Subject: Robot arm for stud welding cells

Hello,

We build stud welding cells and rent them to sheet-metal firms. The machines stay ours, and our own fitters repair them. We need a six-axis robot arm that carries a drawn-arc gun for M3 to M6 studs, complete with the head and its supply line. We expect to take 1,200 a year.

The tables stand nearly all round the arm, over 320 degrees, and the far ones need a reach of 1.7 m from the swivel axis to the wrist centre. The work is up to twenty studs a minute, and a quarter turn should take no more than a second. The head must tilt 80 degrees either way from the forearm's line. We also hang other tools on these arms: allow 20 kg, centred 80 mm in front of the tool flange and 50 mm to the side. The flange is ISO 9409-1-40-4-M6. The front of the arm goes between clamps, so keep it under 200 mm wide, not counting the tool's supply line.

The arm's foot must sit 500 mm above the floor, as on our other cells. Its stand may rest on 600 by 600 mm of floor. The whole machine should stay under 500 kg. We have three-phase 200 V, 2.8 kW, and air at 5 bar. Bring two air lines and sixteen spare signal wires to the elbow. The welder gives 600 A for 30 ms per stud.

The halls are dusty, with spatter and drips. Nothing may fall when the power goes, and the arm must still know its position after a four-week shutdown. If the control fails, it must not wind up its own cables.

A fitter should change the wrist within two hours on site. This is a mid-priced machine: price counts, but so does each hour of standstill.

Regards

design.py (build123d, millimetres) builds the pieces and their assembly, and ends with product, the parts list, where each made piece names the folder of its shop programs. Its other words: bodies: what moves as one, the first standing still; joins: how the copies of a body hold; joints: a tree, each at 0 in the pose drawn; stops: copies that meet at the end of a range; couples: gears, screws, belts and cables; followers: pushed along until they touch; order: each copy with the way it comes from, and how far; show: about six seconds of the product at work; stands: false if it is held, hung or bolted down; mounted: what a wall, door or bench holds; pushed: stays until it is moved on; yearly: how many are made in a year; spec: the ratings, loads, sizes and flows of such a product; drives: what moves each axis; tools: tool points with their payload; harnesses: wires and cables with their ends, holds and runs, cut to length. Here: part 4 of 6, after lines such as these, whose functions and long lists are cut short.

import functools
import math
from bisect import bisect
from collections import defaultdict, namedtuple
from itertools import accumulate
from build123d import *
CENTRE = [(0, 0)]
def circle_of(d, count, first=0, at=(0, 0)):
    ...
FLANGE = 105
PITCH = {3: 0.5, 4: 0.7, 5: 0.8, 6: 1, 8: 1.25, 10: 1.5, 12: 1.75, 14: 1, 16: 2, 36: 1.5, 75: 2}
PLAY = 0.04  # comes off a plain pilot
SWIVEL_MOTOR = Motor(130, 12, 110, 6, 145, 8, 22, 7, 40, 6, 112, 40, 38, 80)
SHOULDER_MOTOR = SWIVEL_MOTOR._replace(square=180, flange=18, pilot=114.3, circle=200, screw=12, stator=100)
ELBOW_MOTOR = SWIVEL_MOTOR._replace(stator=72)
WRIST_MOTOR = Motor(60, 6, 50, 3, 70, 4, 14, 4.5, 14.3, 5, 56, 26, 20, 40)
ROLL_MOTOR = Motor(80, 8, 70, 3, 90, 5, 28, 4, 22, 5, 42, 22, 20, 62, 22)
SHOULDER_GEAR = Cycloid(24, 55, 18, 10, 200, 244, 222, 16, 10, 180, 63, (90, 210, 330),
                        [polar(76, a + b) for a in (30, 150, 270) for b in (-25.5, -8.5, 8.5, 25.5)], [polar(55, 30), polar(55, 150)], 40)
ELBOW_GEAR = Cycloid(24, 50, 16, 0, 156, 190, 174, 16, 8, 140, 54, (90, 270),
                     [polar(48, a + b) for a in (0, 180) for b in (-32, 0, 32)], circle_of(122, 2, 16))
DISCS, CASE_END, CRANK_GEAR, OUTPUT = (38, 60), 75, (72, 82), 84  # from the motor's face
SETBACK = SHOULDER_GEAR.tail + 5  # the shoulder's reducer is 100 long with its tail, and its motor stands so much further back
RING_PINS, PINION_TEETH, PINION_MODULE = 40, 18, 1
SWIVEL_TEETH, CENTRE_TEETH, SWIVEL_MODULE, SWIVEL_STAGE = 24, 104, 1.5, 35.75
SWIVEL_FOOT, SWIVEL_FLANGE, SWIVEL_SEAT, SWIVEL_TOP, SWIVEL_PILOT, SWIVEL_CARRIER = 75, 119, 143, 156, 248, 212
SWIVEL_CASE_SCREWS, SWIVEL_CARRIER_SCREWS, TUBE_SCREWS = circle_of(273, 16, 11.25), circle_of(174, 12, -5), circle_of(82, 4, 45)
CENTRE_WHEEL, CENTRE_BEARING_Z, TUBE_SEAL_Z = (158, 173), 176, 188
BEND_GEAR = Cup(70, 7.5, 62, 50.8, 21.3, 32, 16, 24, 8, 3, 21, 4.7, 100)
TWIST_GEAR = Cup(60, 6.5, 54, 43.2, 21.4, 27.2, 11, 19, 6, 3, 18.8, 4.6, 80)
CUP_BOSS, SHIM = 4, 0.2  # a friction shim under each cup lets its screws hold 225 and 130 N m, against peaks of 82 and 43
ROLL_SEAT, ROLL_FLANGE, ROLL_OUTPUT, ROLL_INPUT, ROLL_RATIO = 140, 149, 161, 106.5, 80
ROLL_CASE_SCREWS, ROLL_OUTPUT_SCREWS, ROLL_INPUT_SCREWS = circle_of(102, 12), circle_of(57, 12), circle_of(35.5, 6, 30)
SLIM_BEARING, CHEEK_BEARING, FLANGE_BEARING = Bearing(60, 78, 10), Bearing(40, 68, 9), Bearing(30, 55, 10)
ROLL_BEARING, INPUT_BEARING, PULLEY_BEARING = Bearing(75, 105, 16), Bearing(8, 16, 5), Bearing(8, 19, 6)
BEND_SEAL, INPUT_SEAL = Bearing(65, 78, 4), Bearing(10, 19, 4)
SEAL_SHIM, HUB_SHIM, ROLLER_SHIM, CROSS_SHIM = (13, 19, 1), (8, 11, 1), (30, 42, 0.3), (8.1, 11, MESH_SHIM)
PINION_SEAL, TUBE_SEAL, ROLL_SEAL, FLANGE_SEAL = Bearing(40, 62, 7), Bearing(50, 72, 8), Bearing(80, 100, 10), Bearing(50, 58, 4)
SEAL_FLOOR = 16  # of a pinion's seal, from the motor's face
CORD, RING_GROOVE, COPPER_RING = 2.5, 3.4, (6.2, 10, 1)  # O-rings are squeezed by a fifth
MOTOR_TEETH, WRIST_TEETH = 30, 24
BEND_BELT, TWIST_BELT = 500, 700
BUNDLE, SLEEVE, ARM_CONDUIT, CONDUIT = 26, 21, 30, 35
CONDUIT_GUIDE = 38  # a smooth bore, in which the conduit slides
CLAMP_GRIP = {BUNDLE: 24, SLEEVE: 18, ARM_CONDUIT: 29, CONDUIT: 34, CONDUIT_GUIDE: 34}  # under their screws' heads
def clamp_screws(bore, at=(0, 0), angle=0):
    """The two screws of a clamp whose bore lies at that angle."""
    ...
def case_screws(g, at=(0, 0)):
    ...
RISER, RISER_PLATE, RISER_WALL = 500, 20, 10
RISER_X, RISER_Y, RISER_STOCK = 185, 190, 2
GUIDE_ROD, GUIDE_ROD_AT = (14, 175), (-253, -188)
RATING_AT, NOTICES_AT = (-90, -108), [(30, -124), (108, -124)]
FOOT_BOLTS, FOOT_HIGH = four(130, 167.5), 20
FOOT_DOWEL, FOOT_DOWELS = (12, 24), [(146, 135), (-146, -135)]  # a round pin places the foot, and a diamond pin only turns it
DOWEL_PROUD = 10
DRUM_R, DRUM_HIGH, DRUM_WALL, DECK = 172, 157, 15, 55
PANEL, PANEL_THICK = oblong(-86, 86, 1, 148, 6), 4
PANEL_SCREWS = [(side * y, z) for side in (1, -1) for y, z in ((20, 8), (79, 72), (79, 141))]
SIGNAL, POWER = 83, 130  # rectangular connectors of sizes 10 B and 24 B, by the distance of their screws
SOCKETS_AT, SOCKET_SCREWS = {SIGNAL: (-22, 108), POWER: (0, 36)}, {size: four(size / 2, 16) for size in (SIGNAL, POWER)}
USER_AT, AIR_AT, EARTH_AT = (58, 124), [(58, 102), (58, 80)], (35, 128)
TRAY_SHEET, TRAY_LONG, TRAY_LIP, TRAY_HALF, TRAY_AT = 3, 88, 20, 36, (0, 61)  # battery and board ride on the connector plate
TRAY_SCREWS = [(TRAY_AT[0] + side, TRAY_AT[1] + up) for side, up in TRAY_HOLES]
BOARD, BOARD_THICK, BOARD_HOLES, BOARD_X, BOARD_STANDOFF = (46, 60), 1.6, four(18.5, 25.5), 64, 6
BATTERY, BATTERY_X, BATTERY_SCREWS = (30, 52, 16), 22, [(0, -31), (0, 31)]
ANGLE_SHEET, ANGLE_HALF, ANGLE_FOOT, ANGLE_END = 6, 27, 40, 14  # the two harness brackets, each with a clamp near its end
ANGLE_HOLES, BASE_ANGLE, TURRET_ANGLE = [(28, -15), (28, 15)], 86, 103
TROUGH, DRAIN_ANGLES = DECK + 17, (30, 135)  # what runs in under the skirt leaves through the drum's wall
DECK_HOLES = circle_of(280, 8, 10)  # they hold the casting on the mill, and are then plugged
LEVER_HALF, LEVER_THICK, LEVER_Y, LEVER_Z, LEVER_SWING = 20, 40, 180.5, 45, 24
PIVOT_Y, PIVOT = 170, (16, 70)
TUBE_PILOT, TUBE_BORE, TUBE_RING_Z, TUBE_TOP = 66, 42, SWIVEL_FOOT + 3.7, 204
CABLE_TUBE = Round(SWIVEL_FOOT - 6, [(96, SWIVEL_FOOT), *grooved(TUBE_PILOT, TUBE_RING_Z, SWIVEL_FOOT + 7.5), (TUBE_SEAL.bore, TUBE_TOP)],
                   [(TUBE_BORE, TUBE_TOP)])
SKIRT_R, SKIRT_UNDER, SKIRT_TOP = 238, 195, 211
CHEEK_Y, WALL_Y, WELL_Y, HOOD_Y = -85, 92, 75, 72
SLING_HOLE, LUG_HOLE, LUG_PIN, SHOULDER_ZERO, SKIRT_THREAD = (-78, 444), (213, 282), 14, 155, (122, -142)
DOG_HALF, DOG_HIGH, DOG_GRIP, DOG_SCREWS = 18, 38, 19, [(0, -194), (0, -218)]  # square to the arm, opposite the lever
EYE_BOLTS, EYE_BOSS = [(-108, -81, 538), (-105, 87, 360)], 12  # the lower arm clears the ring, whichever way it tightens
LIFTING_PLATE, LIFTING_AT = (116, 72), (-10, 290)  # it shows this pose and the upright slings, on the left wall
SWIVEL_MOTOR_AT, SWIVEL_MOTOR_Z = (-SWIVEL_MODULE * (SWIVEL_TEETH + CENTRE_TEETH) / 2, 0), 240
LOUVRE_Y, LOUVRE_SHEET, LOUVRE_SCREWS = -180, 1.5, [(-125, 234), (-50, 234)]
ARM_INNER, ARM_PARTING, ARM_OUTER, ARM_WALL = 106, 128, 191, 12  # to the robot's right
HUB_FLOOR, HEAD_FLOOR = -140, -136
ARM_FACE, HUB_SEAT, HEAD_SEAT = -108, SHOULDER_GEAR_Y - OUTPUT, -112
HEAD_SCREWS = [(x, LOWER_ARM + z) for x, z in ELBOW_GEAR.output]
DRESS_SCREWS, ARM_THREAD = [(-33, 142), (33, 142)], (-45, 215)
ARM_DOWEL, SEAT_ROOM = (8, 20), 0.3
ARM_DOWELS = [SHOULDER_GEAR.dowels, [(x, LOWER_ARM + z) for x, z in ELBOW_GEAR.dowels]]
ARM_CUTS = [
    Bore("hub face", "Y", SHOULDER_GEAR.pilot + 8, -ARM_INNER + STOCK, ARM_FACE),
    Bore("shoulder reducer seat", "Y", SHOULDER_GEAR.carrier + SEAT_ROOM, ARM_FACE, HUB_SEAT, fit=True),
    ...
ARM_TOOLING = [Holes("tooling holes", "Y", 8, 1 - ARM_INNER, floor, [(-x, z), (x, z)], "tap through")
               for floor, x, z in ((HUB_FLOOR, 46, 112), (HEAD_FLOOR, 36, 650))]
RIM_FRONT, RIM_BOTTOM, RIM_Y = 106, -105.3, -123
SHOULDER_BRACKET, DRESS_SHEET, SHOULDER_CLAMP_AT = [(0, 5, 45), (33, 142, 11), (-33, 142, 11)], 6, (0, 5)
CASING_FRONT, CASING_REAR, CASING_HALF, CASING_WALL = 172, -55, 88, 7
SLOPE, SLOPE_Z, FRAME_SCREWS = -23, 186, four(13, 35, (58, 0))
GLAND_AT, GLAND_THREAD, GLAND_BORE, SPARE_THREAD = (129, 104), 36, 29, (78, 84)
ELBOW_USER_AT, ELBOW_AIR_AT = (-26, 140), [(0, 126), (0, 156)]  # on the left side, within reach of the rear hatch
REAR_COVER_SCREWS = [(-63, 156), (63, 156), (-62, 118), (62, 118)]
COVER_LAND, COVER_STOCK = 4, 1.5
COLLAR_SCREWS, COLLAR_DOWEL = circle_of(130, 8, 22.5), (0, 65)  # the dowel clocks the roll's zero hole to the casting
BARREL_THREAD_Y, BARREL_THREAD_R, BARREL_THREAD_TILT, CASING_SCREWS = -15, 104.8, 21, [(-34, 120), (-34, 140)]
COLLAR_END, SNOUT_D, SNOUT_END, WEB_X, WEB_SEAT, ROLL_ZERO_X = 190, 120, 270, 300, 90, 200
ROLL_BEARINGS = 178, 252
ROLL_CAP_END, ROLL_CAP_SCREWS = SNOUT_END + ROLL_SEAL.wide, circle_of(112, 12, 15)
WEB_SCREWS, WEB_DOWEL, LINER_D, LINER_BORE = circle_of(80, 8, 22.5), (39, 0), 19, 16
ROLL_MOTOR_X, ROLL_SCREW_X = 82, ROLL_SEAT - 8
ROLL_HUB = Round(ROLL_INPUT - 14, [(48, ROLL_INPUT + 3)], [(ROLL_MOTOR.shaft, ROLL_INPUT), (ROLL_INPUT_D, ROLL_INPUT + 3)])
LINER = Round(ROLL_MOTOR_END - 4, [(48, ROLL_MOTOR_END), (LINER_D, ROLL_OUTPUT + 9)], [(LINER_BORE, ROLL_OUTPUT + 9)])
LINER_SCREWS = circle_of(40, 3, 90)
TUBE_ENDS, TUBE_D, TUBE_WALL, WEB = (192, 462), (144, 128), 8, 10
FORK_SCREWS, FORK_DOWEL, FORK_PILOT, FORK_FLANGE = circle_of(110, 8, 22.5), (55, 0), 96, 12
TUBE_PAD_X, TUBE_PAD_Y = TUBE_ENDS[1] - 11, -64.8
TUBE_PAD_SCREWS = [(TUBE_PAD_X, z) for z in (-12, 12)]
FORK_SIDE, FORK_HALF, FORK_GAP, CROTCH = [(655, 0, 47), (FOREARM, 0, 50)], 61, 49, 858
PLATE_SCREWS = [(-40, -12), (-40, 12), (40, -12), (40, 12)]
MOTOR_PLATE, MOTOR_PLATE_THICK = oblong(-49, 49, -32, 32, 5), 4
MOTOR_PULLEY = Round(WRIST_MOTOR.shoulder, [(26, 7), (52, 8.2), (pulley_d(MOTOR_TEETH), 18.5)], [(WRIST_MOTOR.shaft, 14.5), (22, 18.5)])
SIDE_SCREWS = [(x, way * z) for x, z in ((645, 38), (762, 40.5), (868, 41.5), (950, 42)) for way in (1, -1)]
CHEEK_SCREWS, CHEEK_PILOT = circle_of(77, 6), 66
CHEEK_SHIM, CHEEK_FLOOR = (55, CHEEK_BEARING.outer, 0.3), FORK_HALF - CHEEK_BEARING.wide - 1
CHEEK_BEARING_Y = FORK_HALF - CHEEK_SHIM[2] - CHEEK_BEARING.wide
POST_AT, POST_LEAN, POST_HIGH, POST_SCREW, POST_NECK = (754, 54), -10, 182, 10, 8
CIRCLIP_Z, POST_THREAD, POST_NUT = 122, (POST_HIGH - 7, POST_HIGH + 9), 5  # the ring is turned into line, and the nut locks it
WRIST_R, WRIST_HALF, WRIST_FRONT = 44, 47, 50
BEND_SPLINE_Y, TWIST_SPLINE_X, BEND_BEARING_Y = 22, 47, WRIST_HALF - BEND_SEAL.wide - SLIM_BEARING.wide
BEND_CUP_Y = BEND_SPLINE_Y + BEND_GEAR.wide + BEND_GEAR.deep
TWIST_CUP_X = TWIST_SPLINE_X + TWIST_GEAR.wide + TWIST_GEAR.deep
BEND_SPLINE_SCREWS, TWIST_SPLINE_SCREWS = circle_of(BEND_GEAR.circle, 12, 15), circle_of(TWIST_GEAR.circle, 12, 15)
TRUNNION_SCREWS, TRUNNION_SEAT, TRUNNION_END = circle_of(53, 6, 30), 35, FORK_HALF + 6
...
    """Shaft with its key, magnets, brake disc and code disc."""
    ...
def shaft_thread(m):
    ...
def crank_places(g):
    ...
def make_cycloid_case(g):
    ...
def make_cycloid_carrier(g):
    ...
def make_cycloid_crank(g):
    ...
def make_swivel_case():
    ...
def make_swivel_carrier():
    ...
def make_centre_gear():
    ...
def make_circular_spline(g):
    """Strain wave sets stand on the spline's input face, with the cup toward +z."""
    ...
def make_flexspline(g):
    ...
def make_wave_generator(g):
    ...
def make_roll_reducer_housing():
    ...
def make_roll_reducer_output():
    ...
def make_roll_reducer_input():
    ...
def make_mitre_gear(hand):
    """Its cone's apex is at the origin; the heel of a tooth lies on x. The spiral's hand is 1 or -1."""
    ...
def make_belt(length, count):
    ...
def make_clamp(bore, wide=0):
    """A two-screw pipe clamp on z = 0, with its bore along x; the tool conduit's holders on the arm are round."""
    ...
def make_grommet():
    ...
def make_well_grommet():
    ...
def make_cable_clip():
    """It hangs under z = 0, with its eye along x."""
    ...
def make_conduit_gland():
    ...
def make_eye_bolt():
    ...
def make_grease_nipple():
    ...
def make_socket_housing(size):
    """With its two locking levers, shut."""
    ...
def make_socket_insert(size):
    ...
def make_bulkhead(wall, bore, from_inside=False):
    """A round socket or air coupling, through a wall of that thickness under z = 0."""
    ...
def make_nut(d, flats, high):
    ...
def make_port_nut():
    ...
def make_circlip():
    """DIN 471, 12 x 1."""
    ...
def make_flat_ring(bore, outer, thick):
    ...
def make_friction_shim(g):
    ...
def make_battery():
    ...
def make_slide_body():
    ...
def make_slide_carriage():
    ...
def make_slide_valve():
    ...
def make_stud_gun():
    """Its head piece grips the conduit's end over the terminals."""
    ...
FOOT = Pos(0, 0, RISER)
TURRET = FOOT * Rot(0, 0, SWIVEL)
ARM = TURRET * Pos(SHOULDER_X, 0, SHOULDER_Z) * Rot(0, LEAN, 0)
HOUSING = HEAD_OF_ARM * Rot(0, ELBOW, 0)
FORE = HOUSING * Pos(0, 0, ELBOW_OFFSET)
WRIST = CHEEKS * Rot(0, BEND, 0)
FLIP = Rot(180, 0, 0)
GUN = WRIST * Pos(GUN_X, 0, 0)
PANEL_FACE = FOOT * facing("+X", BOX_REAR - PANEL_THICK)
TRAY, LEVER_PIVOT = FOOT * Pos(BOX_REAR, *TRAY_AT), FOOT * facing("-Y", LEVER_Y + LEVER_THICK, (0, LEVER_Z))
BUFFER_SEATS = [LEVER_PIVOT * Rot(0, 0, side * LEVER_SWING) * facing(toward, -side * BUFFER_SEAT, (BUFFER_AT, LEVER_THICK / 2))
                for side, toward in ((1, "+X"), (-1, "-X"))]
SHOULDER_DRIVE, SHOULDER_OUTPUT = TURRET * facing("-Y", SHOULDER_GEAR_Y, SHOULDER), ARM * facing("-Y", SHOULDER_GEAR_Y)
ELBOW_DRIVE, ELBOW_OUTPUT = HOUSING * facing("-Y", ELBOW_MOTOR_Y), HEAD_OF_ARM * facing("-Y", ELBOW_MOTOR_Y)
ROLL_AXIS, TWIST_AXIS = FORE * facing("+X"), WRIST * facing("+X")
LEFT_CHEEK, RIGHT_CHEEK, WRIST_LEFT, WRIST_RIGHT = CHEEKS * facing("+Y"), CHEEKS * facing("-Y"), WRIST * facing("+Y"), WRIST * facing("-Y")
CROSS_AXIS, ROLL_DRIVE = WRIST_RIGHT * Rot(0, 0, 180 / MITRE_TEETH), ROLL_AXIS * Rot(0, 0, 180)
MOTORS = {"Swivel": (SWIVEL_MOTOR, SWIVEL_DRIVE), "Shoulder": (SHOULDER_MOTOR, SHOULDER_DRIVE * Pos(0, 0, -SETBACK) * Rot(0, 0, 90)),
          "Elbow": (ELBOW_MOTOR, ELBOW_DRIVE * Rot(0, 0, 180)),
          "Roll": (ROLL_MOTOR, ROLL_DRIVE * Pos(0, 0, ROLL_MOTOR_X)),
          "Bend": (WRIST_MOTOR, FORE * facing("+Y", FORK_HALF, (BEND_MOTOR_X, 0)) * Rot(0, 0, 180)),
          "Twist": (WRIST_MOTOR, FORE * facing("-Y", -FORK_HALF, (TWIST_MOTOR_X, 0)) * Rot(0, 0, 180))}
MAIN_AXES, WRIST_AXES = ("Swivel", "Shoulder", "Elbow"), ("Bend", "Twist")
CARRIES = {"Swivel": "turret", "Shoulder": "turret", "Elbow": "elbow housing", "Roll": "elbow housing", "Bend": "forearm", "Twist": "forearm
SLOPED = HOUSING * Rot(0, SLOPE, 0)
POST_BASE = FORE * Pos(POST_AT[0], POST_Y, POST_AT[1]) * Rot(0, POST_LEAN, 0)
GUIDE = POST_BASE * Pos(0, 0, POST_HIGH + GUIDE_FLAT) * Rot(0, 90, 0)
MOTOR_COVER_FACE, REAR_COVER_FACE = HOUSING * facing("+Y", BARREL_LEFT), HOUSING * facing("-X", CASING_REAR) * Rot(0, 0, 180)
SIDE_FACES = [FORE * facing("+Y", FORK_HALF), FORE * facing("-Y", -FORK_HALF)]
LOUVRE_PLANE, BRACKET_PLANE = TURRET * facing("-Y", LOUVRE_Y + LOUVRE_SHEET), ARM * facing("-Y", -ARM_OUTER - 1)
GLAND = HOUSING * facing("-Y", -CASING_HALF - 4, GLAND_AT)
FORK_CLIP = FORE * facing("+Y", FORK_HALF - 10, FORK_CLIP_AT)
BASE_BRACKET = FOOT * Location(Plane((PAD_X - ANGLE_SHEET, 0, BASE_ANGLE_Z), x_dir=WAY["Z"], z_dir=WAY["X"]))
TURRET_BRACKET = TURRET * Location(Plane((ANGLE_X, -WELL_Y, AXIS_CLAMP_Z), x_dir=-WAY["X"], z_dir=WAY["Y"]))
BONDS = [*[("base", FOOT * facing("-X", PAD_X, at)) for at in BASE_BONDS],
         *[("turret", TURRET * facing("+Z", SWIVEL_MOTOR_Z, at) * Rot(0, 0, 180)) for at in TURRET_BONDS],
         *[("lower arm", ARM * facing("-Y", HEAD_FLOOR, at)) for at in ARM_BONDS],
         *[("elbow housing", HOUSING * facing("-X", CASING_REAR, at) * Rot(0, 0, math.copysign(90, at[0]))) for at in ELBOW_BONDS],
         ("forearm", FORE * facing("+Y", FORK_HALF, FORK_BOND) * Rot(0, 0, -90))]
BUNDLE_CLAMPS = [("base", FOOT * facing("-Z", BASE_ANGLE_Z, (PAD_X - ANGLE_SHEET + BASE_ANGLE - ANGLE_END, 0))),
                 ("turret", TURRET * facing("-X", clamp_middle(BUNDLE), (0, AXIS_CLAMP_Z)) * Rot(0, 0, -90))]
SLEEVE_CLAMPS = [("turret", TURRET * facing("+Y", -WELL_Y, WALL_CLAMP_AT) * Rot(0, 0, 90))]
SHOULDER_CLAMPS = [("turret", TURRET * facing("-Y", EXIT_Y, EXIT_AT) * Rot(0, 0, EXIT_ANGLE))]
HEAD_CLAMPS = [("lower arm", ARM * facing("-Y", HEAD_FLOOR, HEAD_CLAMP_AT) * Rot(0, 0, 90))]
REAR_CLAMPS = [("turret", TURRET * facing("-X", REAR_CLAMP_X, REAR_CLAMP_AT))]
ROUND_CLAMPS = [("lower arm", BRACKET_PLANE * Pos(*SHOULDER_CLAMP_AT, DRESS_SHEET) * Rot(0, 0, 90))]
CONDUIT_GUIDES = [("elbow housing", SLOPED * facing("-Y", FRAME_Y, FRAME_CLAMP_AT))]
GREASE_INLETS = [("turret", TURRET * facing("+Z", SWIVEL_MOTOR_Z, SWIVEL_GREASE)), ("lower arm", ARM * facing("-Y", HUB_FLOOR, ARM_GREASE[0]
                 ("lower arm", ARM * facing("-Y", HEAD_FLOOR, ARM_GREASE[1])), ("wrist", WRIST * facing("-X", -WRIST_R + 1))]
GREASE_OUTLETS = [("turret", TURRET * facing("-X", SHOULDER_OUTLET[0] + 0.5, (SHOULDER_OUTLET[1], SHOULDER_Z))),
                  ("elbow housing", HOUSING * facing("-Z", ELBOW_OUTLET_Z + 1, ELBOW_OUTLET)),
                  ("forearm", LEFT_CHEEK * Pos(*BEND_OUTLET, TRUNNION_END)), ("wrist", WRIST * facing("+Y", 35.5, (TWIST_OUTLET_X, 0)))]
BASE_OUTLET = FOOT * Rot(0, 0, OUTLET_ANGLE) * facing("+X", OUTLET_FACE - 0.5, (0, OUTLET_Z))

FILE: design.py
SPARE_THREADS = [("turret", TURRET * Pos(*SKIRT_THREAD, SKIRT_TOP)), ("lower arm", ARM * facing("-Y", -ARM_OUTER + 1, ARM_THREAD)),
                 ("elbow housing", HOUSING * facing("-Y", -CASING_HALF, SPARE_THREAD)),
                 ("lower arm", ARM * facing("+X", RIM_FRONT, (RIM_Y, 0))), ("lower arm", ARM * facing("-Z", RIM_BOTTOM, (0, RIM_Y))),
                 ("elbow housing", HOUSING * Rot(0, BARREL_THREAD_TILT, 0) * facing("+X", BARREL_THREAD_R, (BARREL_THREAD_Y, 0)))]
PANEL_PORTS = [PANEL_FACE * Pos(*at) * FLIP for at in (USER_AT, *AIR_AT)]
ELBOW_PORTS = [HOUSING * facing("+Y", CASING_HALF, at) for at in (ELBOW_USER_AT, *ELBOW_AIR_AT)]
SOCKETS = {size: PANEL_FACE * Pos(*at) * FLIP for size, at in SOCKETS_AT.items()}
BODIES, COPIES, SCREWS = defaultdict(list), defaultdict(list), {}


def on(name, frame, z=0, at=CENTRE, turn=Location()):
    """Places on one body: at each point of a frame's x, y plane, at height z."""
    return [(name, frame * Pos(x, y, z) * turn) for x, y in at]


def fit(name, piece, places):
    """The copies of a piece, each booked on its body."""
    for carrier, _ in places:
        COPIES[name].append(f"{name}-{len(COPIES[name]) + 1}")
        BODIES[carrier].append(COPIES[name][-1])
    return [place * piece for _, place in places]


def screws(name, d, length, places):
    SCREWS[name] = f"ISO4762 M{d}x{length}"
    return fit(name, make_screw(d, length), places)


def dowel(name, frame, long, pair, k):
    """The place of one of two pins that stand out of a frame's x, y plane, with x along the line through both."""
    (x0, y0), (x1, y1) = pair
    return on(name, frame, DOWEL_PROUD - long, [pair[k]], Rot(0, 0, math.degrees(math.atan2(y1 - y0, x1 - x0))))


def arm_dowels(k):
    return [(name, place * Pos(0, 0, ARM_DOWEL[1]) * FLIP) for seat, pair in zip((HUB_SEAT, HEAD_SEAT), ARM_DOWELS)
            for name, place in dowel("lower arm", ARM * facing("-Y", seat), ARM_DOWEL[1], pair, k)]


def stators(*axes, z=0, at=CENTRE, turn=Location()):
    return [place for axis in axes for place in on(CARRIES[axis], MOTORS[axis][1], z, at, turn)]


def rotors(*axes, z=0):
    """The pinions of shoulder and elbow stand in mesh with the gears on the output's carrier."""
    frames = {"Shoulder": SHOULDER_OUTPUT, "Elbow": ELBOW_OUTPUT}
    return [(f"{axis.lower()} rotor", frames.get(axis, MOTORS[axis][1]) * Pos(0, 0, z)) for axis in axes]


def cranks(axis, g, frame):
    return [(f"{axis} crank {k + 1}", frame * Pos(*at) * Rot(0, 0, angle + 180)) for k, (at, angle) in enumerate(zip(crank_places(g), g.cranks))]


def clamped(bore, clamps):
    return [place for name, frame in clamps for place in on(name, frame, CLAMP_GRIP[bore], clamp_screws(bore))]


def input_bearings(bend, twist):
    return on(bend, LEFT_CHEEK, SUPPORT_BEARING_Y) + [(twist, TWIST_AXIS * Pos(0, 0, x)) for x in TWIST_BEARINGS]


def pulley_bearings(bend, cross):
    return on(bend, LEFT_CHEEK, PULLEY_BEARING_Y) + [(cross, WRIST_RIGHT * Pos(0, 0, y)) for y in (CROSS_BEARING_Y, PULLEY_BEARING_Y)]


def roll_bearings(carrier):
    return [(carrier, ROLL_AXIS * Pos(0, 0, x)) for x in ROLL_BEARINGS]


def trunnions(z, turn=Location()):
    return on("forearm", LEFT_CHEEK, z, turn=turn) + on("wrist", WRIST_RIGHT, z, turn=turn)


if __name__ == "__main__":
    assembly = Compound(children=[
        *fit("Riser floor", make_riser_floor(), on("base", Pos())),  # Riser floor
        *fit("Riser side", make_riser_side(), on("base", facing("-Y", RISER_WALL - RISER_Y)) + on("base", facing("-Y", RISER_Y))),  # Riser side
        *fit("Riser end", make_riser_end(), on("base", facing("+X", -RISER_X)) + on("base", facing("+X", RISER_X - RISER_WALL))),  # Riser end
        *fit("Riser top", make_riser_top(), on("base", FOOT, -RISER_PLATE)),  # Riser top
        *fit("Guide rod", make_guide_rod(), on("base", FOOT, 0, [GUIDE_ROD_AT])),  # Guide rod
        *fit("Rating plate", make_rating_plate(), on("base", FOOT * facing("-Y", -RISER_Y, RATING_AT))),  # Rating plate
        *fit("Notice plate", make_notice_plate(), on("base", FOOT * facing("-Y", -RISER_Y), 0, NOTICES_AT)),  # Notice plate
        *fit("Base", make_base(), on("base", FOOT)),  # Base
        *screws("Foot bolt", 16, 40, on("base", FOOT, FOOT_HIGH, FOOT_BOLTS)),  # Foot bolt
        *fit("Foot dowel", make_pin(*FOOT_DOWEL), dowel("base", FOOT, FOOT_DOWEL[1], FOOT_DOWELS, 0)),  # Foot dowel
        *fit("Diamond pin", make_diamond_pin(*FOOT_DOWEL), dowel("base", FOOT, FOOT_DOWEL[1], FOOT_DOWELS, 1)),  # Diamond pin
        *fit("Deck plug", make_set_screw(8, 8), on("base", FOOT, TROUGH - 0.5, DECK_HOLES)),  # Deck plug
        *fit("Stop buffer", make_buffer(), [("base", seat) for seat in BUFFER_SEATS]),  # Stop buffer
        *fit("Stop lever", make_stop_lever(), on("stop lever", LEVER_PIVOT, turn=Rot(0, 0, LEVER_SWING))),  # Stop lever
        *fit("Lever pivot", make_shoulder_screw(), on("base", FOOT * facing("+Y", PIVOT_Y, (0, LEVER_Z)))),  # Lever pivot
        *fit("Base grease plug", make_set_screw(10, 10), on("base", BASE_OUTLET)),  # Base grease plug
        *fit("Base bracket", make_base_bracket(), on("base", BASE_BRACKET)),  # Base bracket
        *screws("Bonding screw", 5, 8, [(name, frame * Pos(0, 0, 1)) for name, frame in BONDS]),  # Bonding screw
        *fit("Connector plate", make_connector_plate(), on("base", PANEL_FACE)),  # Connector plate
        *screws("Connector plate screw", 5, 12, on("base", PANEL_FACE, 0, PANEL_SCREWS, FLIP)),  # Connector plate screw
        *fit("Socket housing", make_socket_housing(SIGNAL), on("base", SOCKETS[SIGNAL])),  # Socket housing
        *fit("Socket insert", make_socket_insert(SIGNAL), on("base", SOCKETS[SIGNAL])),  # Socket insert
        *fit("Power socket housing", make_socket_housing(POWER), on("base", SOCKETS[POWER])),  # Power socket housing
        *fit("Power socket insert", make_socket_insert(POWER), on("base", SOCKETS[POWER])),  # Power socket insert
        *screws("Socket screw", 4, 8, [place for size, socket in SOCKETS.items() for place in on("base", socket, 4, SOCKET_SCREWS[size])]),  # Socket screw
        *screws("Earth screw", 4, 5, on("base", PANEL_FACE, PANEL_THICK + 1, [EARTH_AT])),  # Earth screw
        *fit("Base user socket", make_bulkhead(PANEL_THICK, 0), on("base", PANEL_PORTS[0])),  # Base user socket
        *fit("Air inlet", make_bulkhead(PANEL_THICK, 4), [("base", place) for place in PANEL_PORTS[1:]]),  # Air inlet
        *fit("Battery tray", make_battery_tray(), on("base", TRAY)),  # Battery tray
        *screws("Tray screw", 3, 8, on("base", PANEL_FACE, 0, TRAY_SCREWS, FLIP)),  # Tray screw
        *fit("Battery", make_battery(), on("base", TRAY, TRAY_SHEET, [(BATTERY_X, 0)])),  # Battery
        *screws("Battery screw", 3, 5, on("base", TRAY * Pos(BATTERY_X, 0), TRAY_SHEET + 2, BATTERY_SCREWS)),  # Battery screw
        *fit("Board standoff", make_standoff(3, BOARD_STANDOFF, 3), on("base", TRAY * Pos(BOARD_X, 0), TRAY_SHEET, BOARD_HOLES)),  # Board standoff
        *fit("Battery board", make_battery_board(), on("base", TRAY * Pos(BOARD_X, 0), TRAY_SHEET + BOARD_STANDOFF)),  # Battery board
        *screws("Board screw", 3, 5, on("base", TRAY * Pos(BOARD_X, 0), TRAY_SHEET + BOARD_STANDOFF + BOARD_THICK, BOARD_HOLES)),  # Board screw

        *fit("Swivel reducer carrier", make_swivel_carrier(), on("base", FOOT)),  # Swivel reducer carrier
        *fit("Swivel reducer case", make_swivel_case(), on("turret", TURRET)),  # Swivel reducer case
        *fit("Swivel reducer centre gear", make_centre_gear(), on("centre gear", TURRET * Rot(0, 0, 180 / CENTRE_TEETH))),  # Swivel reducer centre gear
        *fit("Swivel O-ring", make_o_ring(SWIVEL_PILOT), on("turret", TURRET, SWIVEL_SEAT + 6)),  # Swivel O-ring
        *screws("Swivel carrier screw", 12, 35, on("base", FOOT, DECK + 2, SWIVEL_CARRIER_SCREWS, FLIP)),  # Swivel carrier screw
        *screws("Swivel case screw", 12, 45, on("turret", TURRET, SWIVEL_FLANGE, SWIVEL_CASE_SCREWS, FLIP)),  # Swivel case screw
        *fit("Cable tube", make_cable_tube(), on("base", FOOT)),  # Cable tube
        *fit("Cable tube O-ring", make_o_ring(TUBE_PILOT), on("base", FOOT, TUBE_RING_Z)),  # Cable tube O-ring
        *fit("Tube liner", make_tube_liner(), on("base", FOOT)),  # Tube liner
        *screws("Cable tube screw", 5, 16, on("base", FOOT, CABLE_TUBE.start, TUBE_SCREWS, FLIP)),  # Cable tube screw
        *fit("Cable tube seal", make_shaft_seal(TUBE_SEAL), on("turret", TURRET, TUBE_SEAL_Z + TUBE_SEAL.wide, turn=FLIP)),  # Cable tube seal
        *fit("Centre bearing inner", make_inner_ring(SLIM_BEARING), on("centre gear", TURRET, CENTRE_BEARING_Z)),  # Centre bearing inner
        *fit("Centre bearing outer", make_outer_ring(SLIM_BEARING), on("turret", TURRET, CENTRE_BEARING_Z)),  # Centre bearing outer
        *fit("Turret", make_turret(), on("turret", TURRET)),  # Turret
        *fit("Eye bolt", make_eye_bolt(), [("turret", TURRET * Pos(*at)) for at in EYE_BOLTS]),  # Eye bolt
        *fit("Lifting plate", make_lifting_plate(), on("turret", TURRET * facing("+Y", WALL_Y, LIFTING_AT), turn=Rot(0, 0, 180))),  # Lifting plate
        *fit("Stop dog", make_stop_dog(), on("turret", TURRET)),  # Stop dog
        *screws("Stop dog screw", 12, 35, on("turret", TURRET, SKIRT_UNDER - DOG_GRIP, DOG_SCREWS, FLIP)),  # Stop dog screw
        *fit("Well grommet", make_well_grommet(), on("turret", TURRET, SWIVEL_MOTOR_Z)),  # Well grommet
        *fit("Harness bracket", make_harness_bracket(), on("turret", TURRET_BRACKET)),  # Harness bracket

        *screws("Harness bracket screw", 6, 14, on("base", BASE_BRACKET, 0, ANGLE_HOLES, FLIP) + on("turret", TURRET_BRACKET, ANGLE_SHEET, ANGLE_HOLES)),  # Harness bracket screw
        *fit("Louvred cover", make_louvred_cover(), on("turret", LOUVRE_PLANE)),  # Louvred cover
        *screws("Louvred cover screw", 5, 10, on("turret", LOUVRE_PLANE, LOUVRE_SHEET, LOUVRE_SCREWS)),  # Louvred cover screw

        *fit("Swivel motor stator", make_motor_stator(SWIVEL_MOTOR), stators("Swivel")),  # Swivel motor stator
        *fit("Swivel motor brake", make_motor_brake(SWIVEL_MOTOR), stators("Swivel")),  # Swivel motor brake
        *fit("Swivel motor encoder", make_motor_encoder(SWIVEL_MOTOR), stators("Swivel")),  # Swivel motor encoder
        *fit("Swivel motor rotor", make_motor_rotor(SWIVEL_MOTOR), rotors("Swivel")),  # Swivel motor rotor
        *fit("Shoulder motor stator", make_motor_stator(SHOULDER_MOTOR), stators("Shoulder")),  # Shoulder motor stator
        *fit("Shoulder motor brake", make_motor_brake(SHOULDER_MOTOR), stators("Shoulder")),  # Shoulder motor brake
        *fit("Shoulder motor encoder", make_motor_encoder(SHOULDER_MOTOR), stators("Shoulder")),  # Shoulder motor encoder
        *fit("Shoulder motor rotor", make_motor_rotor(SHOULDER_MOTOR), rotors("Shoulder", z=-SETBACK)),  # Shoulder motor rotor
        *fit("Elbow motor stator", make_motor_stator(ELBOW_MOTOR), stators("Elbow")),  # Elbow motor stator
        *fit("Elbow motor brake", make_motor_brake(ELBOW_MOTOR), stators("Elbow")),  # Elbow motor brake
        *fit("Elbow motor encoder", make_motor_encoder(ELBOW_MOTOR), stators("Elbow")),  # Elbow motor encoder
        *fit("Elbow motor rotor", make_motor_rotor(ELBOW_MOTOR), rotors("Elbow")),  # Elbow motor rotor
        *screws("Main motor screw", 8, 25, stators("Swivel", "Elbow", z=-SWIVEL_MOTOR.flange, at=circle_of(SWIVEL_MOTOR.circle, 4, 45), turn=FLIP)),  # Main motor screw
        *screws("Shoulder motor screw", 12, 35, stators("Shoulder", z=-SHOULDER_MOTOR.flange, at=circle_of(SHOULDER_MOTOR.circle, 4, 45), turn=FLIP)),  # Shoulder motor screw
        *fit("Pinion seal", make_shaft_seal(PINION_SEAL), stators(*MAIN_AXES, z=SEAL_FLOOR - PINION_SEAL.wide)),  # Pinion seal
        *fit("Swivel pinion", make_swivel_pinion(), rotors("Swivel")),  # Swivel pinion
        *fit("Shoulder pinion", make_shoulder_pinion(), rotors("Shoulder", z=-SETBACK)),  # Shoulder pinion
        *fit("Arm pinion", make_arm_pinion(), rotors("Elbow")),  # Arm pinion
        *fit("Sealing ring", make_flat_ring(*COPPER_RING), rotors(*MAIN_AXES, z=OUTPUT - 1)),  # Sealing ring
        *screws("Pinion screw", 6, 55, rotors("Swivel", "Elbow", z=OUTPUT - 1 + COPPER_RING[2])),  # Pinion screw
        *screws("Shoulder pinion screw", 6, 55 + SETBACK, rotors("Shoulder", z=OUTPUT - 1 + COPPER_RING[2])),  # Shoulder pinion screw

        *fit("Shoulder reducer case", make_cycloid_case(SHOULDER_GEAR), on("turret", SHOULDER_DRIVE)),  # Shoulder reducer case
        *fit("Shoulder reducer carrier", make_cycloid_carrier(SHOULDER_GEAR), on("lower arm", SHOULDER_OUTPUT)),  # Shoulder reducer carrier
        *fit("Shoulder reducer crank", make_cycloid_crank(SHOULDER_GEAR), cranks("shoulder", SHOULDER_GEAR, SHOULDER_OUTPUT)),  # Shoulder reducer crank
        *fit("Shoulder O-ring", make_o_ring(SHOULDER_GEAR.pilot), on("turret", SHOULDER_DRIVE, SHOULDER_GEAR.start + 10)),  # Shoulder O-ring
        *screws("Shoulder case screw", 10, 25, on("turret", SHOULDER_DRIVE, SHOULDER_GEAR.seat + SHOULDER_GEAR.flange - SHOULDER_GEAR.sunk, case_screws(SHOULDER_GEAR))),  # Shoulder case screw
        *fit("Lower arm", make_lower_arm(), on("lower arm", ARM)),  # Lower arm
        *fit("Arm plug", make_set_screw(8, 8), on("lower arm", ARM * facing("-Y", -ARM_INNER), 0.5, [at for cut in ARM_TOOLING for at in cut.at], FLIP)),  # Arm plug
        *fit("Arm dowel", make_pin(*ARM_DOWEL), arm_dowels(0)),  # Arm dowel
        *fit("Arm diamond pin", make_diamond_pin(*ARM_DOWEL), arm_dowels(1)),  # Arm diamond pin
        *screws("Arm hub screw", 12, 30, on("lower arm", ARM * facing("-Y", HUB_FLOOR + 12), 0, SHOULDER_GEAR.output)),  # Arm hub screw
        *screws("Arm head screw", 12, 30, on("lower arm", ARM * facing("-Y", HEAD_FLOOR + 12), 0, HEAD_SCREWS)),  # Arm head screw
        *fit("Elbow reducer case", make_cycloid_case(ELBOW_GEAR), on("elbow housing", ELBOW_DRIVE)),  # Elbow reducer case
        *fit("Elbow reducer carrier", make_cycloid_carrier(ELBOW_GEAR), on("lower arm", ELBOW_OUTPUT)),  # Elbow reducer carrier
        *fit("Elbow reducer crank", make_cycloid_crank(ELBOW_GEAR), cranks("elbow", ELBOW_GEAR, ELBOW_OUTPUT)),  # Elbow reducer crank
        *fit("Elbow O-ring", make_o_ring(ELBOW_GEAR.pilot), on("elbow housing", ELBOW_DRIVE, ELBOW_GEAR.start + 10)),  # Elbow O-ring
        *screws("Elbow case screw", 8, 30, on("elbow housing", ELBOW_DRIVE, ELBOW_GEAR.seat + ELBOW_GEAR.flange, case_screws(ELBOW_GEAR))),  # Elbow case screw
        *fit("Elbow housing", make_elbow_housing(), on("elbow housing", HOUSING)),  # Elbow housing
        *fit("Motor cover", make_motor_cover(), on("elbow housing", MOTOR_COVER_FACE)),  # Motor cover
        *screws("Motor cover screw", 5, 12, on("elbow housing", MOTOR_COVER_FACE, COVER_LAND, MOTOR_COVER.screws)),  # Motor cover screw
        *fit("Rear cover", make_rear_cover(), on("elbow housing", REAR_COVER_FACE)),  # Rear cover
        *screws("Rear cover screw", 5, 12, on("elbow housing", REAR_COVER_FACE, COVER_LAND, REAR_COVER_SCREWS)),  # Rear cover screw
        *fit("Elbow user socket", make_bulkhead(CASING_WALL, 0, True), on("elbow housing", ELBOW_PORTS[0])),  # Elbow user socket
        *fit("Air outlet", make_bulkhead(CASING_WALL, 4), [("elbow housing", place) for place in ELBOW_PORTS[1:]]),  # Air outlet
        *fit("Port nut", make_port_nut(), [("base", port * Pos(0, 0, -PANEL_THICK - 4)) for port in PANEL_PORTS] + on("elbow housing", ELBOW_PORTS[0])),  # Port nut
        *fit("Conduit gland", make_conduit_gland(), on("elbow housing", GLAND)),  # Conduit gland

        *fit("Roll housing", make_roll_housing(), on("elbow housing", ROLL_AXIS)),  # Roll housing
        *screws("Collar screw", 5, 20, on("elbow housing", ROLL_AXIS, COLLAR_END - 7, COLLAR_SCREWS)),  # Collar screw
        *fit("Collar dowel", make_pin(5, 12), on("elbow housing", ROLL_AXIS, CASING_FRONT - 7, [COLLAR_DOWEL])),  # Collar dowel
        *fit("Roll reducer housing", make_roll_reducer_housing(), on("elbow housing", ROLL_AXIS)),  # Roll reducer housing
        *fit("Roll reducer output", make_roll_reducer_output(), on("forearm", ROLL_AXIS)),  # Roll reducer output
        *fit("Roll reducer input", make_roll_reducer_input(), on("roll rotor", ROLL_DRIVE)),  # Roll reducer input
        *screws("Roll case screw", 4, 25, on("elbow housing", ROLL_AXIS, ROLL_SCREW_X, ROLL_CASE_SCREWS, FLIP)),  # Roll case screw
        *fit("Roll motor flange", make_roll_motor_flange(), on("elbow housing", ROLL_AXIS)),  # Roll motor flange
        *fit("Roll motor stator", make_motor_stator(ROLL_MOTOR), stators("Roll")),  # Roll motor stator
        *fit("Roll motor brake", make_motor_brake(ROLL_MOTOR), stators("Roll")),  # Roll motor brake
        *fit("Roll motor encoder", make_motor_encoder(ROLL_MOTOR), stators("Roll")),  # Roll motor encoder
        *fit("Roll motor rotor", make_motor_rotor(ROLL_MOTOR), rotors("Roll")),  # Roll motor rotor
        *screws("Roll motor screw", 5, 18, stators("Roll", z=-ROLL_MOTOR.flange, at=circle_of(ROLL_MOTOR.circle, 4, 45), turn=FLIP)),  # Roll motor screw
        *fit("Cable liner", make_cable_liner(), on("elbow housing", ROLL_DRIVE)),  # Cable liner
        *screws("Liner screw", 3, 10, on("elbow housing", ROLL_DRIVE, LINER.start, LINER_SCREWS, FLIP)),  # Liner screw
        *fit("Grommet", make_grommet(), on("elbow housing", ROLL_AXIS, LINER.start)),  # Grommet
        *fit("Cable clip", make_cable_clip(), on("forearm", FORK_CLIP)),  # Cable clip
        *screws("Cable clip screw", 4, 20, on("forearm", FORK_CLIP, 10)),  # Cable clip screw
        *fit("Roll hub", make_roll_hub(), on("roll rotor", ROLL_DRIVE)),  # Roll hub
        *screws("Roll hub screw", 3, 20, on("roll rotor", ROLL_DRIVE, ROLL_HUB.start, ROLL_INPUT_SCREWS, FLIP)),  # Roll hub screw
        *fit("Roll shaft", make_roll_shaft(), on("forearm", ROLL_AXIS)),  # Roll shaft
        *screws("Roll shaft screw", 4, 12, on("forearm", ROLL_AXIS, ROLL_OUTPUT + 7, ROLL_OUTPUT_SCREWS)),  # Roll shaft screw
        *fit("Roll bearing inner", make_inner_ring(ROLL_BEARING), roll_bearings("forearm")),  # Roll bearing inner
        *fit("Roll bearing outer", make_outer_ring(ROLL_BEARING), roll_bearings("elbow housing")),  # Roll bearing outer
        *fit("Inner spacer", make_inner_spacer(), on("forearm", ROLL_AXIS)),  # Inner spacer
        *fit("Outer spacer", make_outer_spacer(), on("elbow housing", ROLL_AXIS)),  # Outer spacer
        *fit("Roll lock nut", make_lock_nut(), on("forearm", ROLL_AXIS, ROLL_BEARINGS[0], turn=FLIP)),  # Roll lock nut
        *fit("Roll cap", make_roll_cap(), on("elbow housing", ROLL_AXIS)),  # Roll cap
        *screws("Roll cap screw", 3, 16, on("elbow housing", ROLL_AXIS, ROLL_CAP_END, ROLL_CAP_SCREWS)),  # Roll cap screw
        *fit("Roll seal", make_shaft_seal(ROLL_SEAL), on("elbow housing", ROLL_AXIS, ROLL_CAP_END, turn=FLIP)),  # Roll seal
        *fit("Forearm tube", make_forearm_tube(), on("forearm", FORE)),  # Forearm tube
        *screws("Forearm tube screw", 6, 20, on("forearm", ROLL_AXIS, WEB_X + WEB, WEB_SCREWS)),  # Forearm tube screw
        *fit("Centring ring", make_centring_ring(), on("forearm", ROLL_AXIS)),  # Centring ring
        *fit("Forearm dowel", make_pin(6, 16), on("forearm", ROLL_AXIS, WEB_X - 8, [WEB_DOWEL]) + on("forearm", ROLL_AXIS, TUBE_ENDS[1] - 8, [FORK_DOWEL])),  # Forearm dowel
        *fit("Fork", make_fork(), on("forearm", FORE)),  # Fork
        *screws("Fork screw", 6, 25, on("forearm", ROLL_AXIS, TUBE_ENDS[1] + FORK_FLANGE, FORK_SCREWS)),  # Fork screw
        *fit("Side cover", make_side_cover(), [("forearm", face) for face in SIDE_FACES]),  # Side cover
        *screws("Side cover screw", 4, 10, [place for face in SIDE_FACES for place in on("forearm", face, COVER_LAND, SIDE_SCREWS)]),  # Side cover screw

        *fit("Wrist motor stator", make_motor_stator(WRIST_MOTOR), stators(*WRIST_AXES)),  # Wrist motor stator
        *fit("Wrist motor brake", make_motor_brake(WRIST_MOTOR), stators(*WRIST_AXES)),  # Wrist motor brake
        *fit("Wrist motor encoder", make_motor_encoder(WRIST_MOTOR), stators(*WRIST_AXES)),  # Wrist motor encoder
        *fit("Wrist motor rotor", make_motor_rotor(WRIST_MOTOR), rotors(*WRIST_AXES)),  # Wrist motor rotor
        *screws("Wrist motor screw", 4, 10, stators(*WRIST_AXES, z=-WRIST_MOTOR.flange, at=circle_of(WRIST_MOTOR.circle, 4, 45), turn=FLIP)),  # Wrist motor screw
        *fit("Wrist motor plate", make_wrist_motor_plate(), stators("Bend", "Twist")),  # Wrist motor plate
        *screws("Motor plate screw", 4, 10, stators("Bend", "Twist", z=MOTOR_PLATE_THICK, at=PLATE_SCREWS)),  # Motor plate screw
        *fit("Motor pulley", make_motor_pulley(), rotors(*WRIST_AXES)),  # Motor pulley
        *fit("Motor pulley screw", make_screw(4, 8, 18), rotors(*WRIST_AXES, z=MOTOR_PULLEY.inner[0][1])),  # Motor pulley screw
        *fit("Bend belt", make_belt(BEND_BELT, WRIST_TEETH), stators("Bend", turn=Rot(0, 0, 180))),  # Bend belt
        *fit("Twist belt", make_belt(TWIST_BELT, WRIST_TEETH), stators("Twist", turn=Rot(0, 0, 180))),  # Twist belt
        *fit("Wrist pulley", make_wrist_pulley(), on("bend input", LEFT_CHEEK) + on("cross shaft", CROSS_AXIS)),  # Wrist pulley
        *fit("Key", make_key(), on("bend input", LEFT_CHEEK, PULLEY_KEY) + on("cross shaft", CROSS_AXIS, PULLEY_KEY) + on("bend input", LEFT_CHEEK, BEND_KEY) + on("twist input", TWIST_AXIS, TWIST_KEY)),  # Key
        *fit("Shaft end screw", make_screw(3, 6, 11), on("bend input", LEFT_CHEEK, PULLEY_FLOOR) + on("cross shaft", CROSS_AXIS, PULLEY_FLOOR) + on("bend input", LEFT_CHEEK, SUPPORT_BEARING_Y, turn=FLIP) + on("twist input", TWIST_AXIS, TWIST_HUB_X)),  # Shaft end screw
        *fit("Input bearing inner", make_inner_ring(INPUT_BEARING), input_bearings("bend input", "twist input")),  # Input bearing inner
        *fit("Input bearing outer", make_outer_ring(INPUT_BEARING), input_bearings("wrist", "wrist")),  # Input bearing outer
        *fit("Pulley bearing inner", make_inner_ring(PULLEY_BEARING), pulley_bearings("bend input", "cross shaft")),  # Pulley bearing inner
        *fit("Pulley bearing outer", make_outer_ring(PULLEY_BEARING), pulley_bearings("forearm", "wrist")),  # Pulley bearing outer
        *fit("Input seal", make_shaft_seal(INPUT_SEAL), trunnions(SEAL_SHIM_Y, FLIP)),  # Input seal
        *fit("Seal shim", make_flat_ring(*SEAL_SHIM), trunnions(SEAL_SHIM_Y)),  # Seal shim

        *fit("Wrist body", make_wrist_body(), on("wrist", WRIST)),  # Wrist body
        *fit("Bend circular spline", make_circular_spline(BEND_GEAR), on("wrist", WRIST_LEFT, BEND_SPLINE_Y)),  # Bend circular spline
        *fit("Bend flexspline", make_flexspline(BEND_GEAR), on("forearm", LEFT_CHEEK, BEND_SPLINE_Y)),  # Bend flexspline
        *fit("Bend wave generator", make_wave_generator(BEND_GEAR), on("bend input", LEFT_CHEEK, BEND_CAM_Y, turn=FLIP)),  # Bend wave generator
        *screws("Bend spline screw", 3, 14, on("wrist", WRIST_LEFT, BEND_SPLINE_Y + BEND_GEAR.wide, BEND_SPLINE_SCREWS)),  # Bend spline screw
        *screws("Bend cup screw", 3, 10, on("forearm", LEFT_CHEEK, BEND_CUP_Y - CUP_BOSS, circle_of(BEND_GEAR.boss_circle, BEND_GEAR.boss_screws), FLIP)),  # Bend cup screw
        *fit("Bend shim", make_friction_shim(BEND_GEAR), on("forearm", LEFT_CHEEK, BEND_CUP_Y)),  # Bend shim
        *fit("Centring bush", make_centring_bush(), on("forearm", LEFT_CHEEK)),  # Centring bush
        *fit("Bend trunnion", make_bend_trunnion(), on("forearm", LEFT_CHEEK)),  # Bend trunnion
        *screws("Bend trunnion screw", 4, 16, on("forearm", LEFT_CHEEK, TRUNNION_END, CHEEK_SCREWS)),  # Bend trunnion screw
        *fit("Bend shaft", make_bend_shaft(), on("bend input", LEFT_CHEEK)),  # Bend shaft
        *fit("Hub shim", make_flat_ring(*HUB_SHIM), on("bend input", LEFT_CHEEK, BEND_SPLINE_Y, turn=FLIP)),  # Hub shim
        *fit("Shaft support", make_shaft_support(), on("wrist", WRIST_LEFT)),  # Shaft support
        *fit("Bend bearing inner", make_inner_ring(SLIM_BEARING), on("forearm", LEFT_CHEEK, BEND_TRUNNION.start)),  # Bend bearing inner
        *fit("Bend bearing outer", make_outer_ring(SLIM_BEARING), on("wrist", WRIST_LEFT, BEND_TRUNNION.start)),  # Bend bearing outer
        *fit("Bend seal", make_shaft_seal(BEND_SEAL), on("wrist", WRIST_LEFT, WRIST_HALF, turn=FLIP)),  # Bend seal
        *fit("Twist trunnion", make_twist_trunnion(), on("wrist", WRIST_RIGHT)),  # Twist trunnion
        *fit("Trunnion O-ring", make_o_ring(TRUNNION_PILOT), on("wrist", WRIST_RIGHT, TRUNNION_RING_Y)),  # Trunnion O-ring
        *screws("Twist trunnion screw", 4, 12, on("wrist", WRIST_RIGHT, TRUNNION_SEAT + 5, TRUNNION_SCREWS)),  # Twist trunnion screw
        *fit("Cheek bearing inner", make_inner_ring(CHEEK_BEARING), on("wrist", WRIST_RIGHT, CHEEK_BEARING_Y)),  # Cheek bearing inner
        *fit("Cheek bearing outer", make_outer_ring(CHEEK_BEARING), on("forearm", RIGHT_CHEEK, CHEEK_BEARING_Y)),  # Cheek bearing outer
        *fit("Cheek shim", make_flat_ring(*CHEEK_SHIM), on("forearm", RIGHT_CHEEK, FORK_HALF, turn=FLIP)),  # Cheek shim
        *fit("Bearing retainer", make_bearing_retainer(), on("forearm", RIGHT_CHEEK, FORK_HALF)),  # Bearing retainer
        *screws("Retainer screw", 4, 12, on("forearm", RIGHT_CHEEK, FORK_HALF + RETAINER[2], CHEEK_SCREWS)),  # Retainer screw
        *fit("Cross shaft", make_cross_shaft(), on("cross shaft", CROSS_AXIS)),  # Cross shaft
        *fit("Twist shaft", make_twist_shaft(), on("twist input", TWIST_AXIS)),  # Twist shaft
        *fit("Cross mitre gear", make_mitre_gear(-1), on("cross shaft", CROSS_AXIS)),  # Cross mitre gear
        *fit("Mitre gear", make_mitre_gear(1), on("twist input", TWIST_AXIS)),  # Mitre gear
        *fit("Cross shim", make_flat_ring(*CROSS_SHIM), [("cross shaft", CROSS_AXIS * Pos(0, 0, y)) for y in (MITRE_BACK, CROSS_FLOOR)]),  # Cross shim
        *fit("Cartridge shim", make_cartridge_shim(), on("wrist", TWIST_AXIS, CARTRIDGE_FLOOR)),  # Cartridge shim
        *fit("Gear pin", make_pin(3, 16), [(name, frame * facing("+X", -8, (0, MITRE_PIN))) for name, frame in (("cross shaft", CROSS_AXIS), ("twist input", TWIST_AXIS))]),  # Gear pin
        *fit("Twist cartridge", make_twist_cartridge(), on("wrist", TWIST_AXIS)),  # Twist cartridge
        *screws("Cartridge screw", 3, 8, on("wrist", TWIST_AXIS, TWIST_BEARINGS[1] + 5, CARTRIDGE_SCREWS)),  # Cartridge screw
        *fit("Twist circular spline", make_circular_spline(TWIST_GEAR), on("wrist", TWIST_AXIS, TWIST_SPLINE_X)),  # Twist circular spline
        *fit("Twist flexspline", make_flexspline(TWIST_GEAR), on("flange", TWIST_AXIS, TWIST_SPLINE_X)),  # Twist flexspline
        *fit("Twist wave generator", make_wave_generator(TWIST_GEAR), on("twist input", TWIST_AXIS, TWIST_SPLINE_X)),  # Twist wave generator
        *fit("Wrist nose", make_wrist_nose(), on("wrist", TWIST_AXIS)),  # Wrist nose
        *screws("Nose screw", 3, 30, on("wrist", TWIST_AXIS, NOSE_SCREW_X, TWIST_SPLINE_SCREWS)),  # Nose screw
        *fit("Nose dowel", make_pin(3, 10), on("wrist", TWIST_AXIS, WRIST_FRONT - 6, [NOSE_DOWEL])),  # Nose dowel
        *fit("Bearing cap", make_bearing_cap(), on("wrist", TWIST_AXIS)),  # Bearing cap
        *screws("Cap screw", 3, 22, on("wrist", TWIST_AXIS, CAP_END, CAP_SCREWS)),  # Cap screw
        *fit("Flange bearing inner", make_inner_ring(FLANGE_BEARING), on("flange", TWIST_AXIS, ROLLERS_X)),  # Flange bearing inner
        *fit("Flange bearing outer", make_outer_ring(FLANGE_BEARING), on("wrist", TWIST_AXIS, ROLLERS_X)),  # Flange bearing outer
        *fit("Flange seal", make_shaft_seal(FLANGE_SEAL), on("wrist", TWIST_AXIS, CAP_END, turn=FLIP)),  # Flange seal
        *fit("Roller shim", make_flat_ring(*ROLLER_SHIM), on("flange", TWIST_AXIS, ROLLERS_END)),  # Roller shim
        *fit("Clamp disc", make_clamp_disc(), on("flange", TWIST_AXIS)),  # Clamp disc
        *fit("Twist shim", make_friction_shim(TWIST_GEAR), on("flange", TWIST_AXIS, ROLLERS_X) + on("flange", TWIST_AXIS, TWIST_CUP_X)),  # Twist shim
        *screws("Twist cup screw", 3, 12, on("flange", TWIST_AXIS, TWIST_CUP_X - CUP_BOSS, TWIST_CUP_SCREWS, FLIP)),  # Twist cup screw
        *fit("Tool flange", make_tool_flange(), on("flange", TWIST_AXIS)),  # Tool flange

        *fit("Tool dowel", make_pin(6, 12), on("flange", TWIST_AXIS, FLANGE - 6, [TOOL_DOWEL])),  # Tool dowel
        *fit("Head plate", make_head_plate(), on("flange", WRIST)),  # Head plate
        *screws("Head plate screw", 6, 12, on("flange", TWIST_AXIS, FLANGE + 5, TOOL_SCREWS)),  # Head plate screw
        *fit("Slide body", make_slide_body(), on("flange", WRIST)),  # Slide body
        *fit("Slide valve", make_slide_valve(), on("flange", WRIST)),  # Slide valve
        *screws("Valve screw", 4, 30, on("flange", TWIST_AXIS, VALVE_X, VALVE_SCREWS, FLIP)),  # Valve screw
        *fit("Slide carriage", make_slide_carriage(), on("gun", WRIST)),  # Slide carriage
        *screws("Slide screw", 5, 22, on("flange", TWIST_AXIS, HEAD_PLATE_X[0], SLIDE_SCREWS, FLIP)),  # Slide screw
        *fit("Gun block", make_gun_block(), on("gun", WRIST)),  # Gun block
        *screws("Gun block screw", 5, 75, on("gun", TWIST_AXIS, BLOCK_FRONT, BLOCK_SCREWS)),  # Gun block screw
        *fit("Stud gun", make_stud_gun(), on("gun", GUN)),  # Stud gun
        *fit("Gun foot", make_gun_foot(), on("gun", GUN)),  # Gun foot
        *fit("Foot bush", make_foot_bush(), on("gun", GUN)),  # Foot bush
        *screws("Jaw screw", 5, 45, on("gun", TWIST_AXIS, BLOCK_FRONT, JAW_SCREWS)),  # Jaw screw
        *screws("Gun lock screw", 6, 12, on("gun", WRIST * facing("-Y", (PLAY - GUN_D) / 2 - 12, (GUN_X, LOCK_SCREW_Z)))),  # Gun lock screw
        *fit("Foot set screw", make_set_screw(6, 6), on("gun", WRIST * facing("+X", GUN_X + (GUN_D - PLAY) / 2 + 6, (0, FOOT_SCREW_Z)))),  # Foot set screw

        *fit("Shoulder bracket", make_shoulder_bracket(), on("lower arm", BRACKET_PLANE)),  # Shoulder bracket
        *screws("Shoulder bracket screw", 6, 16, on("lower arm", BRACKET_PLANE, DRESS_SHEET, DRESS_SCREWS)),  # Shoulder bracket screw
        *fit("Elbow frame", make_elbow_frame(), on("elbow housing", SLOPED, SLOPE_Z)),  # Elbow frame
        *screws("Elbow frame screw", 6, 16, on("elbow housing", SLOPED, SLOPE_Z + DRESS_SHEET, FRAME_SCREWS)),  # Elbow frame screw
        *fit("Conduit post", make_conduit_post(), on("forearm", POST_BASE)),  # Conduit post
        *fit("Post sleeve", make_post_sleeve(), on("forearm", POST_BASE)),  # Post sleeve
        *fit("Circlip", make_circlip(), on("forearm", POST_BASE, CIRCLIP_Z)),  # Circlip
        *fit("Post nut", make_nut(POST_SCREW, 16, POST_NUT), on("forearm", POST_BASE, POST_HIGH - POST_NUT)),  # Post nut
        *fit("Guide ring", make_guide_ring(), on("forearm", GUIDE)),  # Guide ring
        *fit("Guide sleeve", make_guide_sleeve(), on("forearm", GUIDE)),  # Guide sleeve
        *fit("Harness clamp", make_clamp(BUNDLE), BUNDLE_CLAMPS),  # Harness clamp
        *screws("Harness clamp screw", 6, 30, clamped(BUNDLE, BUNDLE_CLAMPS)),  # Harness clamp screw
        *fit("Sleeve clamp", make_clamp(SLEEVE), SLEEVE_CLAMPS),  # Sleeve clamp
        *screws("Sleeve clamp screw", 6, 30, clamped(SLEEVE, SLEEVE_CLAMPS)),  # Sleeve clamp screw
        *fit("Shoulder clamp", make_clamp(ARM_CONDUIT), SHOULDER_CLAMPS),  # Shoulder clamp
        *screws("Shoulder clamp screw", 6, 40, clamped(ARM_CONDUIT, SHOULDER_CLAMPS)),  # Shoulder clamp screw
        *fit("Head clamp", make_clamp(ARM_CONDUIT), HEAD_CLAMPS),  # Head clamp
        *screws("Head clamp screw", 6, 40, clamped(ARM_CONDUIT, HEAD_CLAMPS)),  # Head clamp screw
        *fit("Rear clamp", make_clamp(CONDUIT), REAR_CLAMPS),  # Rear clamp
        *screws("Rear clamp screw", 6, 45, clamped(CONDUIT, REAR_CLAMPS)),  # Rear clamp screw
        *fit("Round clamp", make_clamp(CONDUIT, 78), ROUND_CLAMPS),  # Round clamp
        *screws("Round clamp screw", 6, 40, clamped(CONDUIT, ROUND_CLAMPS)),  # Round clamp screw
        *fit("Conduit guide", make_clamp(CONDUIT_GUIDE, 78), CONDUIT_GUIDES),  # Conduit guide
        *screws("Conduit guide screw", 6, 40, clamped(CONDUIT_GUIDE, CONDUIT_GUIDES)),  # Conduit guide screw

        *screws("Blanking screw", 6, 8, SPARE_THREADS),  # Blanking screw
        *screws("Casing screw", 5, 8, on("elbow housing", HOUSING * facing("-Y", -CASING_HALF), 0, CASING_SCREWS)),  # Casing screw
        *screws("Tube pad screw", 4, 6, on("forearm", FORE * facing("-Y", TUBE_PAD_Y), 0, TUBE_PAD_SCREWS)),  # Tube pad screw
        *fit("Grease nipple", make_grease_nipple(), GREASE_INLETS),  # Grease nipple
        *fit("Grease plug", make_set_screw(6, 6), GREASE_OUTLETS),  # Grease plug
    ])


# ================================================================ product
BLUE, BLACK = "#1c62b8 paint", "black paint"
PAINTED_OVER = ("Shoulder case screw", "Elbow case screw", "Arm hub screw", "Collar screw", "Casing screw")
IRON, DUCTILE, A356, AL6061, S235, DC01 = "cast iron", "ductile iron", "aluminium A356", "aluminium 6061-T6", "mild steel S235", "steel DC01"
S355, C45, CASE_STEEL, CRMO, POM = "structural steel S355", "steel C45", "case-hardening steel 16MnCr5", "alloy steel 42CrMo4", "acetal (POM)"
MADE = [(S235, BLUE, "Riser floor, Riser side, Riser end, Riser top, Guide rod"), (IRON, BLUE, "Base"), (DUCTILE, BLUE, "Turret, Lower arm"),
        (A356, BLUE, "Elbow housing, Motor cover, Rear cover, Forearm tube, Fork, Side cover, Wrist body"),
        (AL6061, BLUE, "Wrist nose"), (C45, BLUE, "Roll housing"), (DC01, BLUE, "Louvred cover"),
        ("aluminium 5052-H32", "#26282b paint", "Rating plate"), ("aluminium 5052-H32", "aluminium", "Notice plate, Lifting plate"),
        (S235, "zinc steel", "Connector plate, Battery tray, Base bracket, Harness bracket, Wrist motor plate, Bearing retainer"),
        (S355, BLACK, "Shoulder bracket, Elbow frame"), (S355, "blackened steel", "Stop lever"),
        (CASE_STEEL, "steel", "Swivel pinion, Arm pinion"), (CRMO, "steel", "Bend shaft, Cross shaft, Twist shaft"),
        (C45, "steel", "Cable tube, Roll shaft, Roll hub, Centring ring, Bend trunnion, Twist trunnion, Twist cartridge, Clamp disc, Shaft support"),
        (C45, "nickel", "Bearing cap, Tool flange"),
        (C45, "blackened steel", "Conduit post, Stop dog"),
        (AL6061, "aluminium", "Motor pulley, Wrist pulley, Roll motor flange, Guide ring, Head plate"),
        ("stainless steel 303", "stainless steel", "Gun foot"),
        (POM, "white plastic", "Cable liner, Tube liner"), (POM, "#f5d020 plastic", "Post sleeve"), (POM, "black plastic", "Guide sleeve"),
        ("phenolic laminate", "#8a5a3a plastic", "Gun block"),
        ("FR4", "green plastic", "Battery board"),
        (C45, "steel", "Roll cap, Inner spacer, Outer spacer"), (CASE_STEEL, "steel", "Shoulder pinion"),
        ("phenolic laminate", "#8a5a3a plastic", "Foot bush"), ("spring steel", "steel", "Cartridge shim"), (C45, "steel", "Centring bush")]


def tapped(d, start, end, at=CENTRE, axis="Z", male=False):
    return [{"male": male, "d": d, "pitch": PITCH[d], "from": list(facing("+" + axis, start, p).position),
             "to": list(facing("+" + axis, end, p).position)} for p in at]


def unit(name, finish, material, grams, threads=()):
    return {"bought": name, "finish": finish, "material": material, "grams": grams, **({"threads": threads} if threads else {})}


def motor_unit(prefix, m, rating, brake, grams):
    shaft = f"hollow shaft {m.shaft} x {m.hollow}" if m.hollow else f"short shaft {m.shaft} x {m.reach:g}"
    name = f"AC servo motor for robots, {rating}, 200 V, flange {m.square}, {shaft}, with 24 V spring brake of {brake} N m and 17-bit absolute encoder"
    rear = -m.stator - m.brake - m.encoder
    in_cap, in_shaft = tapped(3, rear, rear + 7, LINER_SCREWS), tapped(shaft_thread(m), m.reach, m.reach - 3 * shaft_thread(m))
    return {f"{prefix} motor stator": unit(name, BLACK, "steel", 0.58 * grams), f"{prefix} motor brake": unit(name, BLACK, "steel", 0.18 * grams),
            f"{prefix} motor encoder": unit(name, "black plastic", "aluminium", 0.04 * grams, in_cap if m.hollow else ()),
            f"{prefix} motor rotor": unit(name, "steel", "steel", 0.2 * grams, () if m.hollow else in_shaft)}


def cycloid_ratio(g):
    return 1 + RING_PINS * g.teeth / PINION_TEETH


def cycloid_unit(prefix, g, size, torque, grams):
    name = f"two-stage cycloidal reducer, size {size}, {cycloid_ratio(g):g} to 1, {torque} N m, with angular contact bearings and seal"
    return {f"{prefix} reducer case": unit(name, BLUE, "steel", 0.42 * grams),
            f"{prefix} reducer crank": unit(name, "steel", "steel", 0.06 * grams / len(g.cranks)),
            f"{prefix} reducer carrier": unit(name, "steel", "steel", 0.52 * grams, tapped(12, OUTPUT, OUTPUT - 22, g.output))}


def cup_unit(prefix, g, size, torque, grams):
    name = f"cup-type strain wave reducer with keyed 8 mm hub, size {size}, {g.ratio} to 1, {torque} N m"
    return {f"{prefix} {part}": unit(name, "steel", "alloy steel", share * grams)
            for part, share in (("circular spline", 0.48), ("flexspline", 0.21), ("wave generator", 0.31))}


def bearing_unit(prefix, kind, size, grams):
    return {f"{prefix} bearing {ring}": unit("{} {} x {} x {}, sealed".format(kind, *size), "steel", "bearing steel", share * grams)
            for ring, share in (("inner", 0.35), ("outer", 0.65))}


def seal_unit(size, grams):
    return unit("rotary shaft seal {} x {} x {}, type A, nbr".format(*size), "black rubber", "rubber", grams)
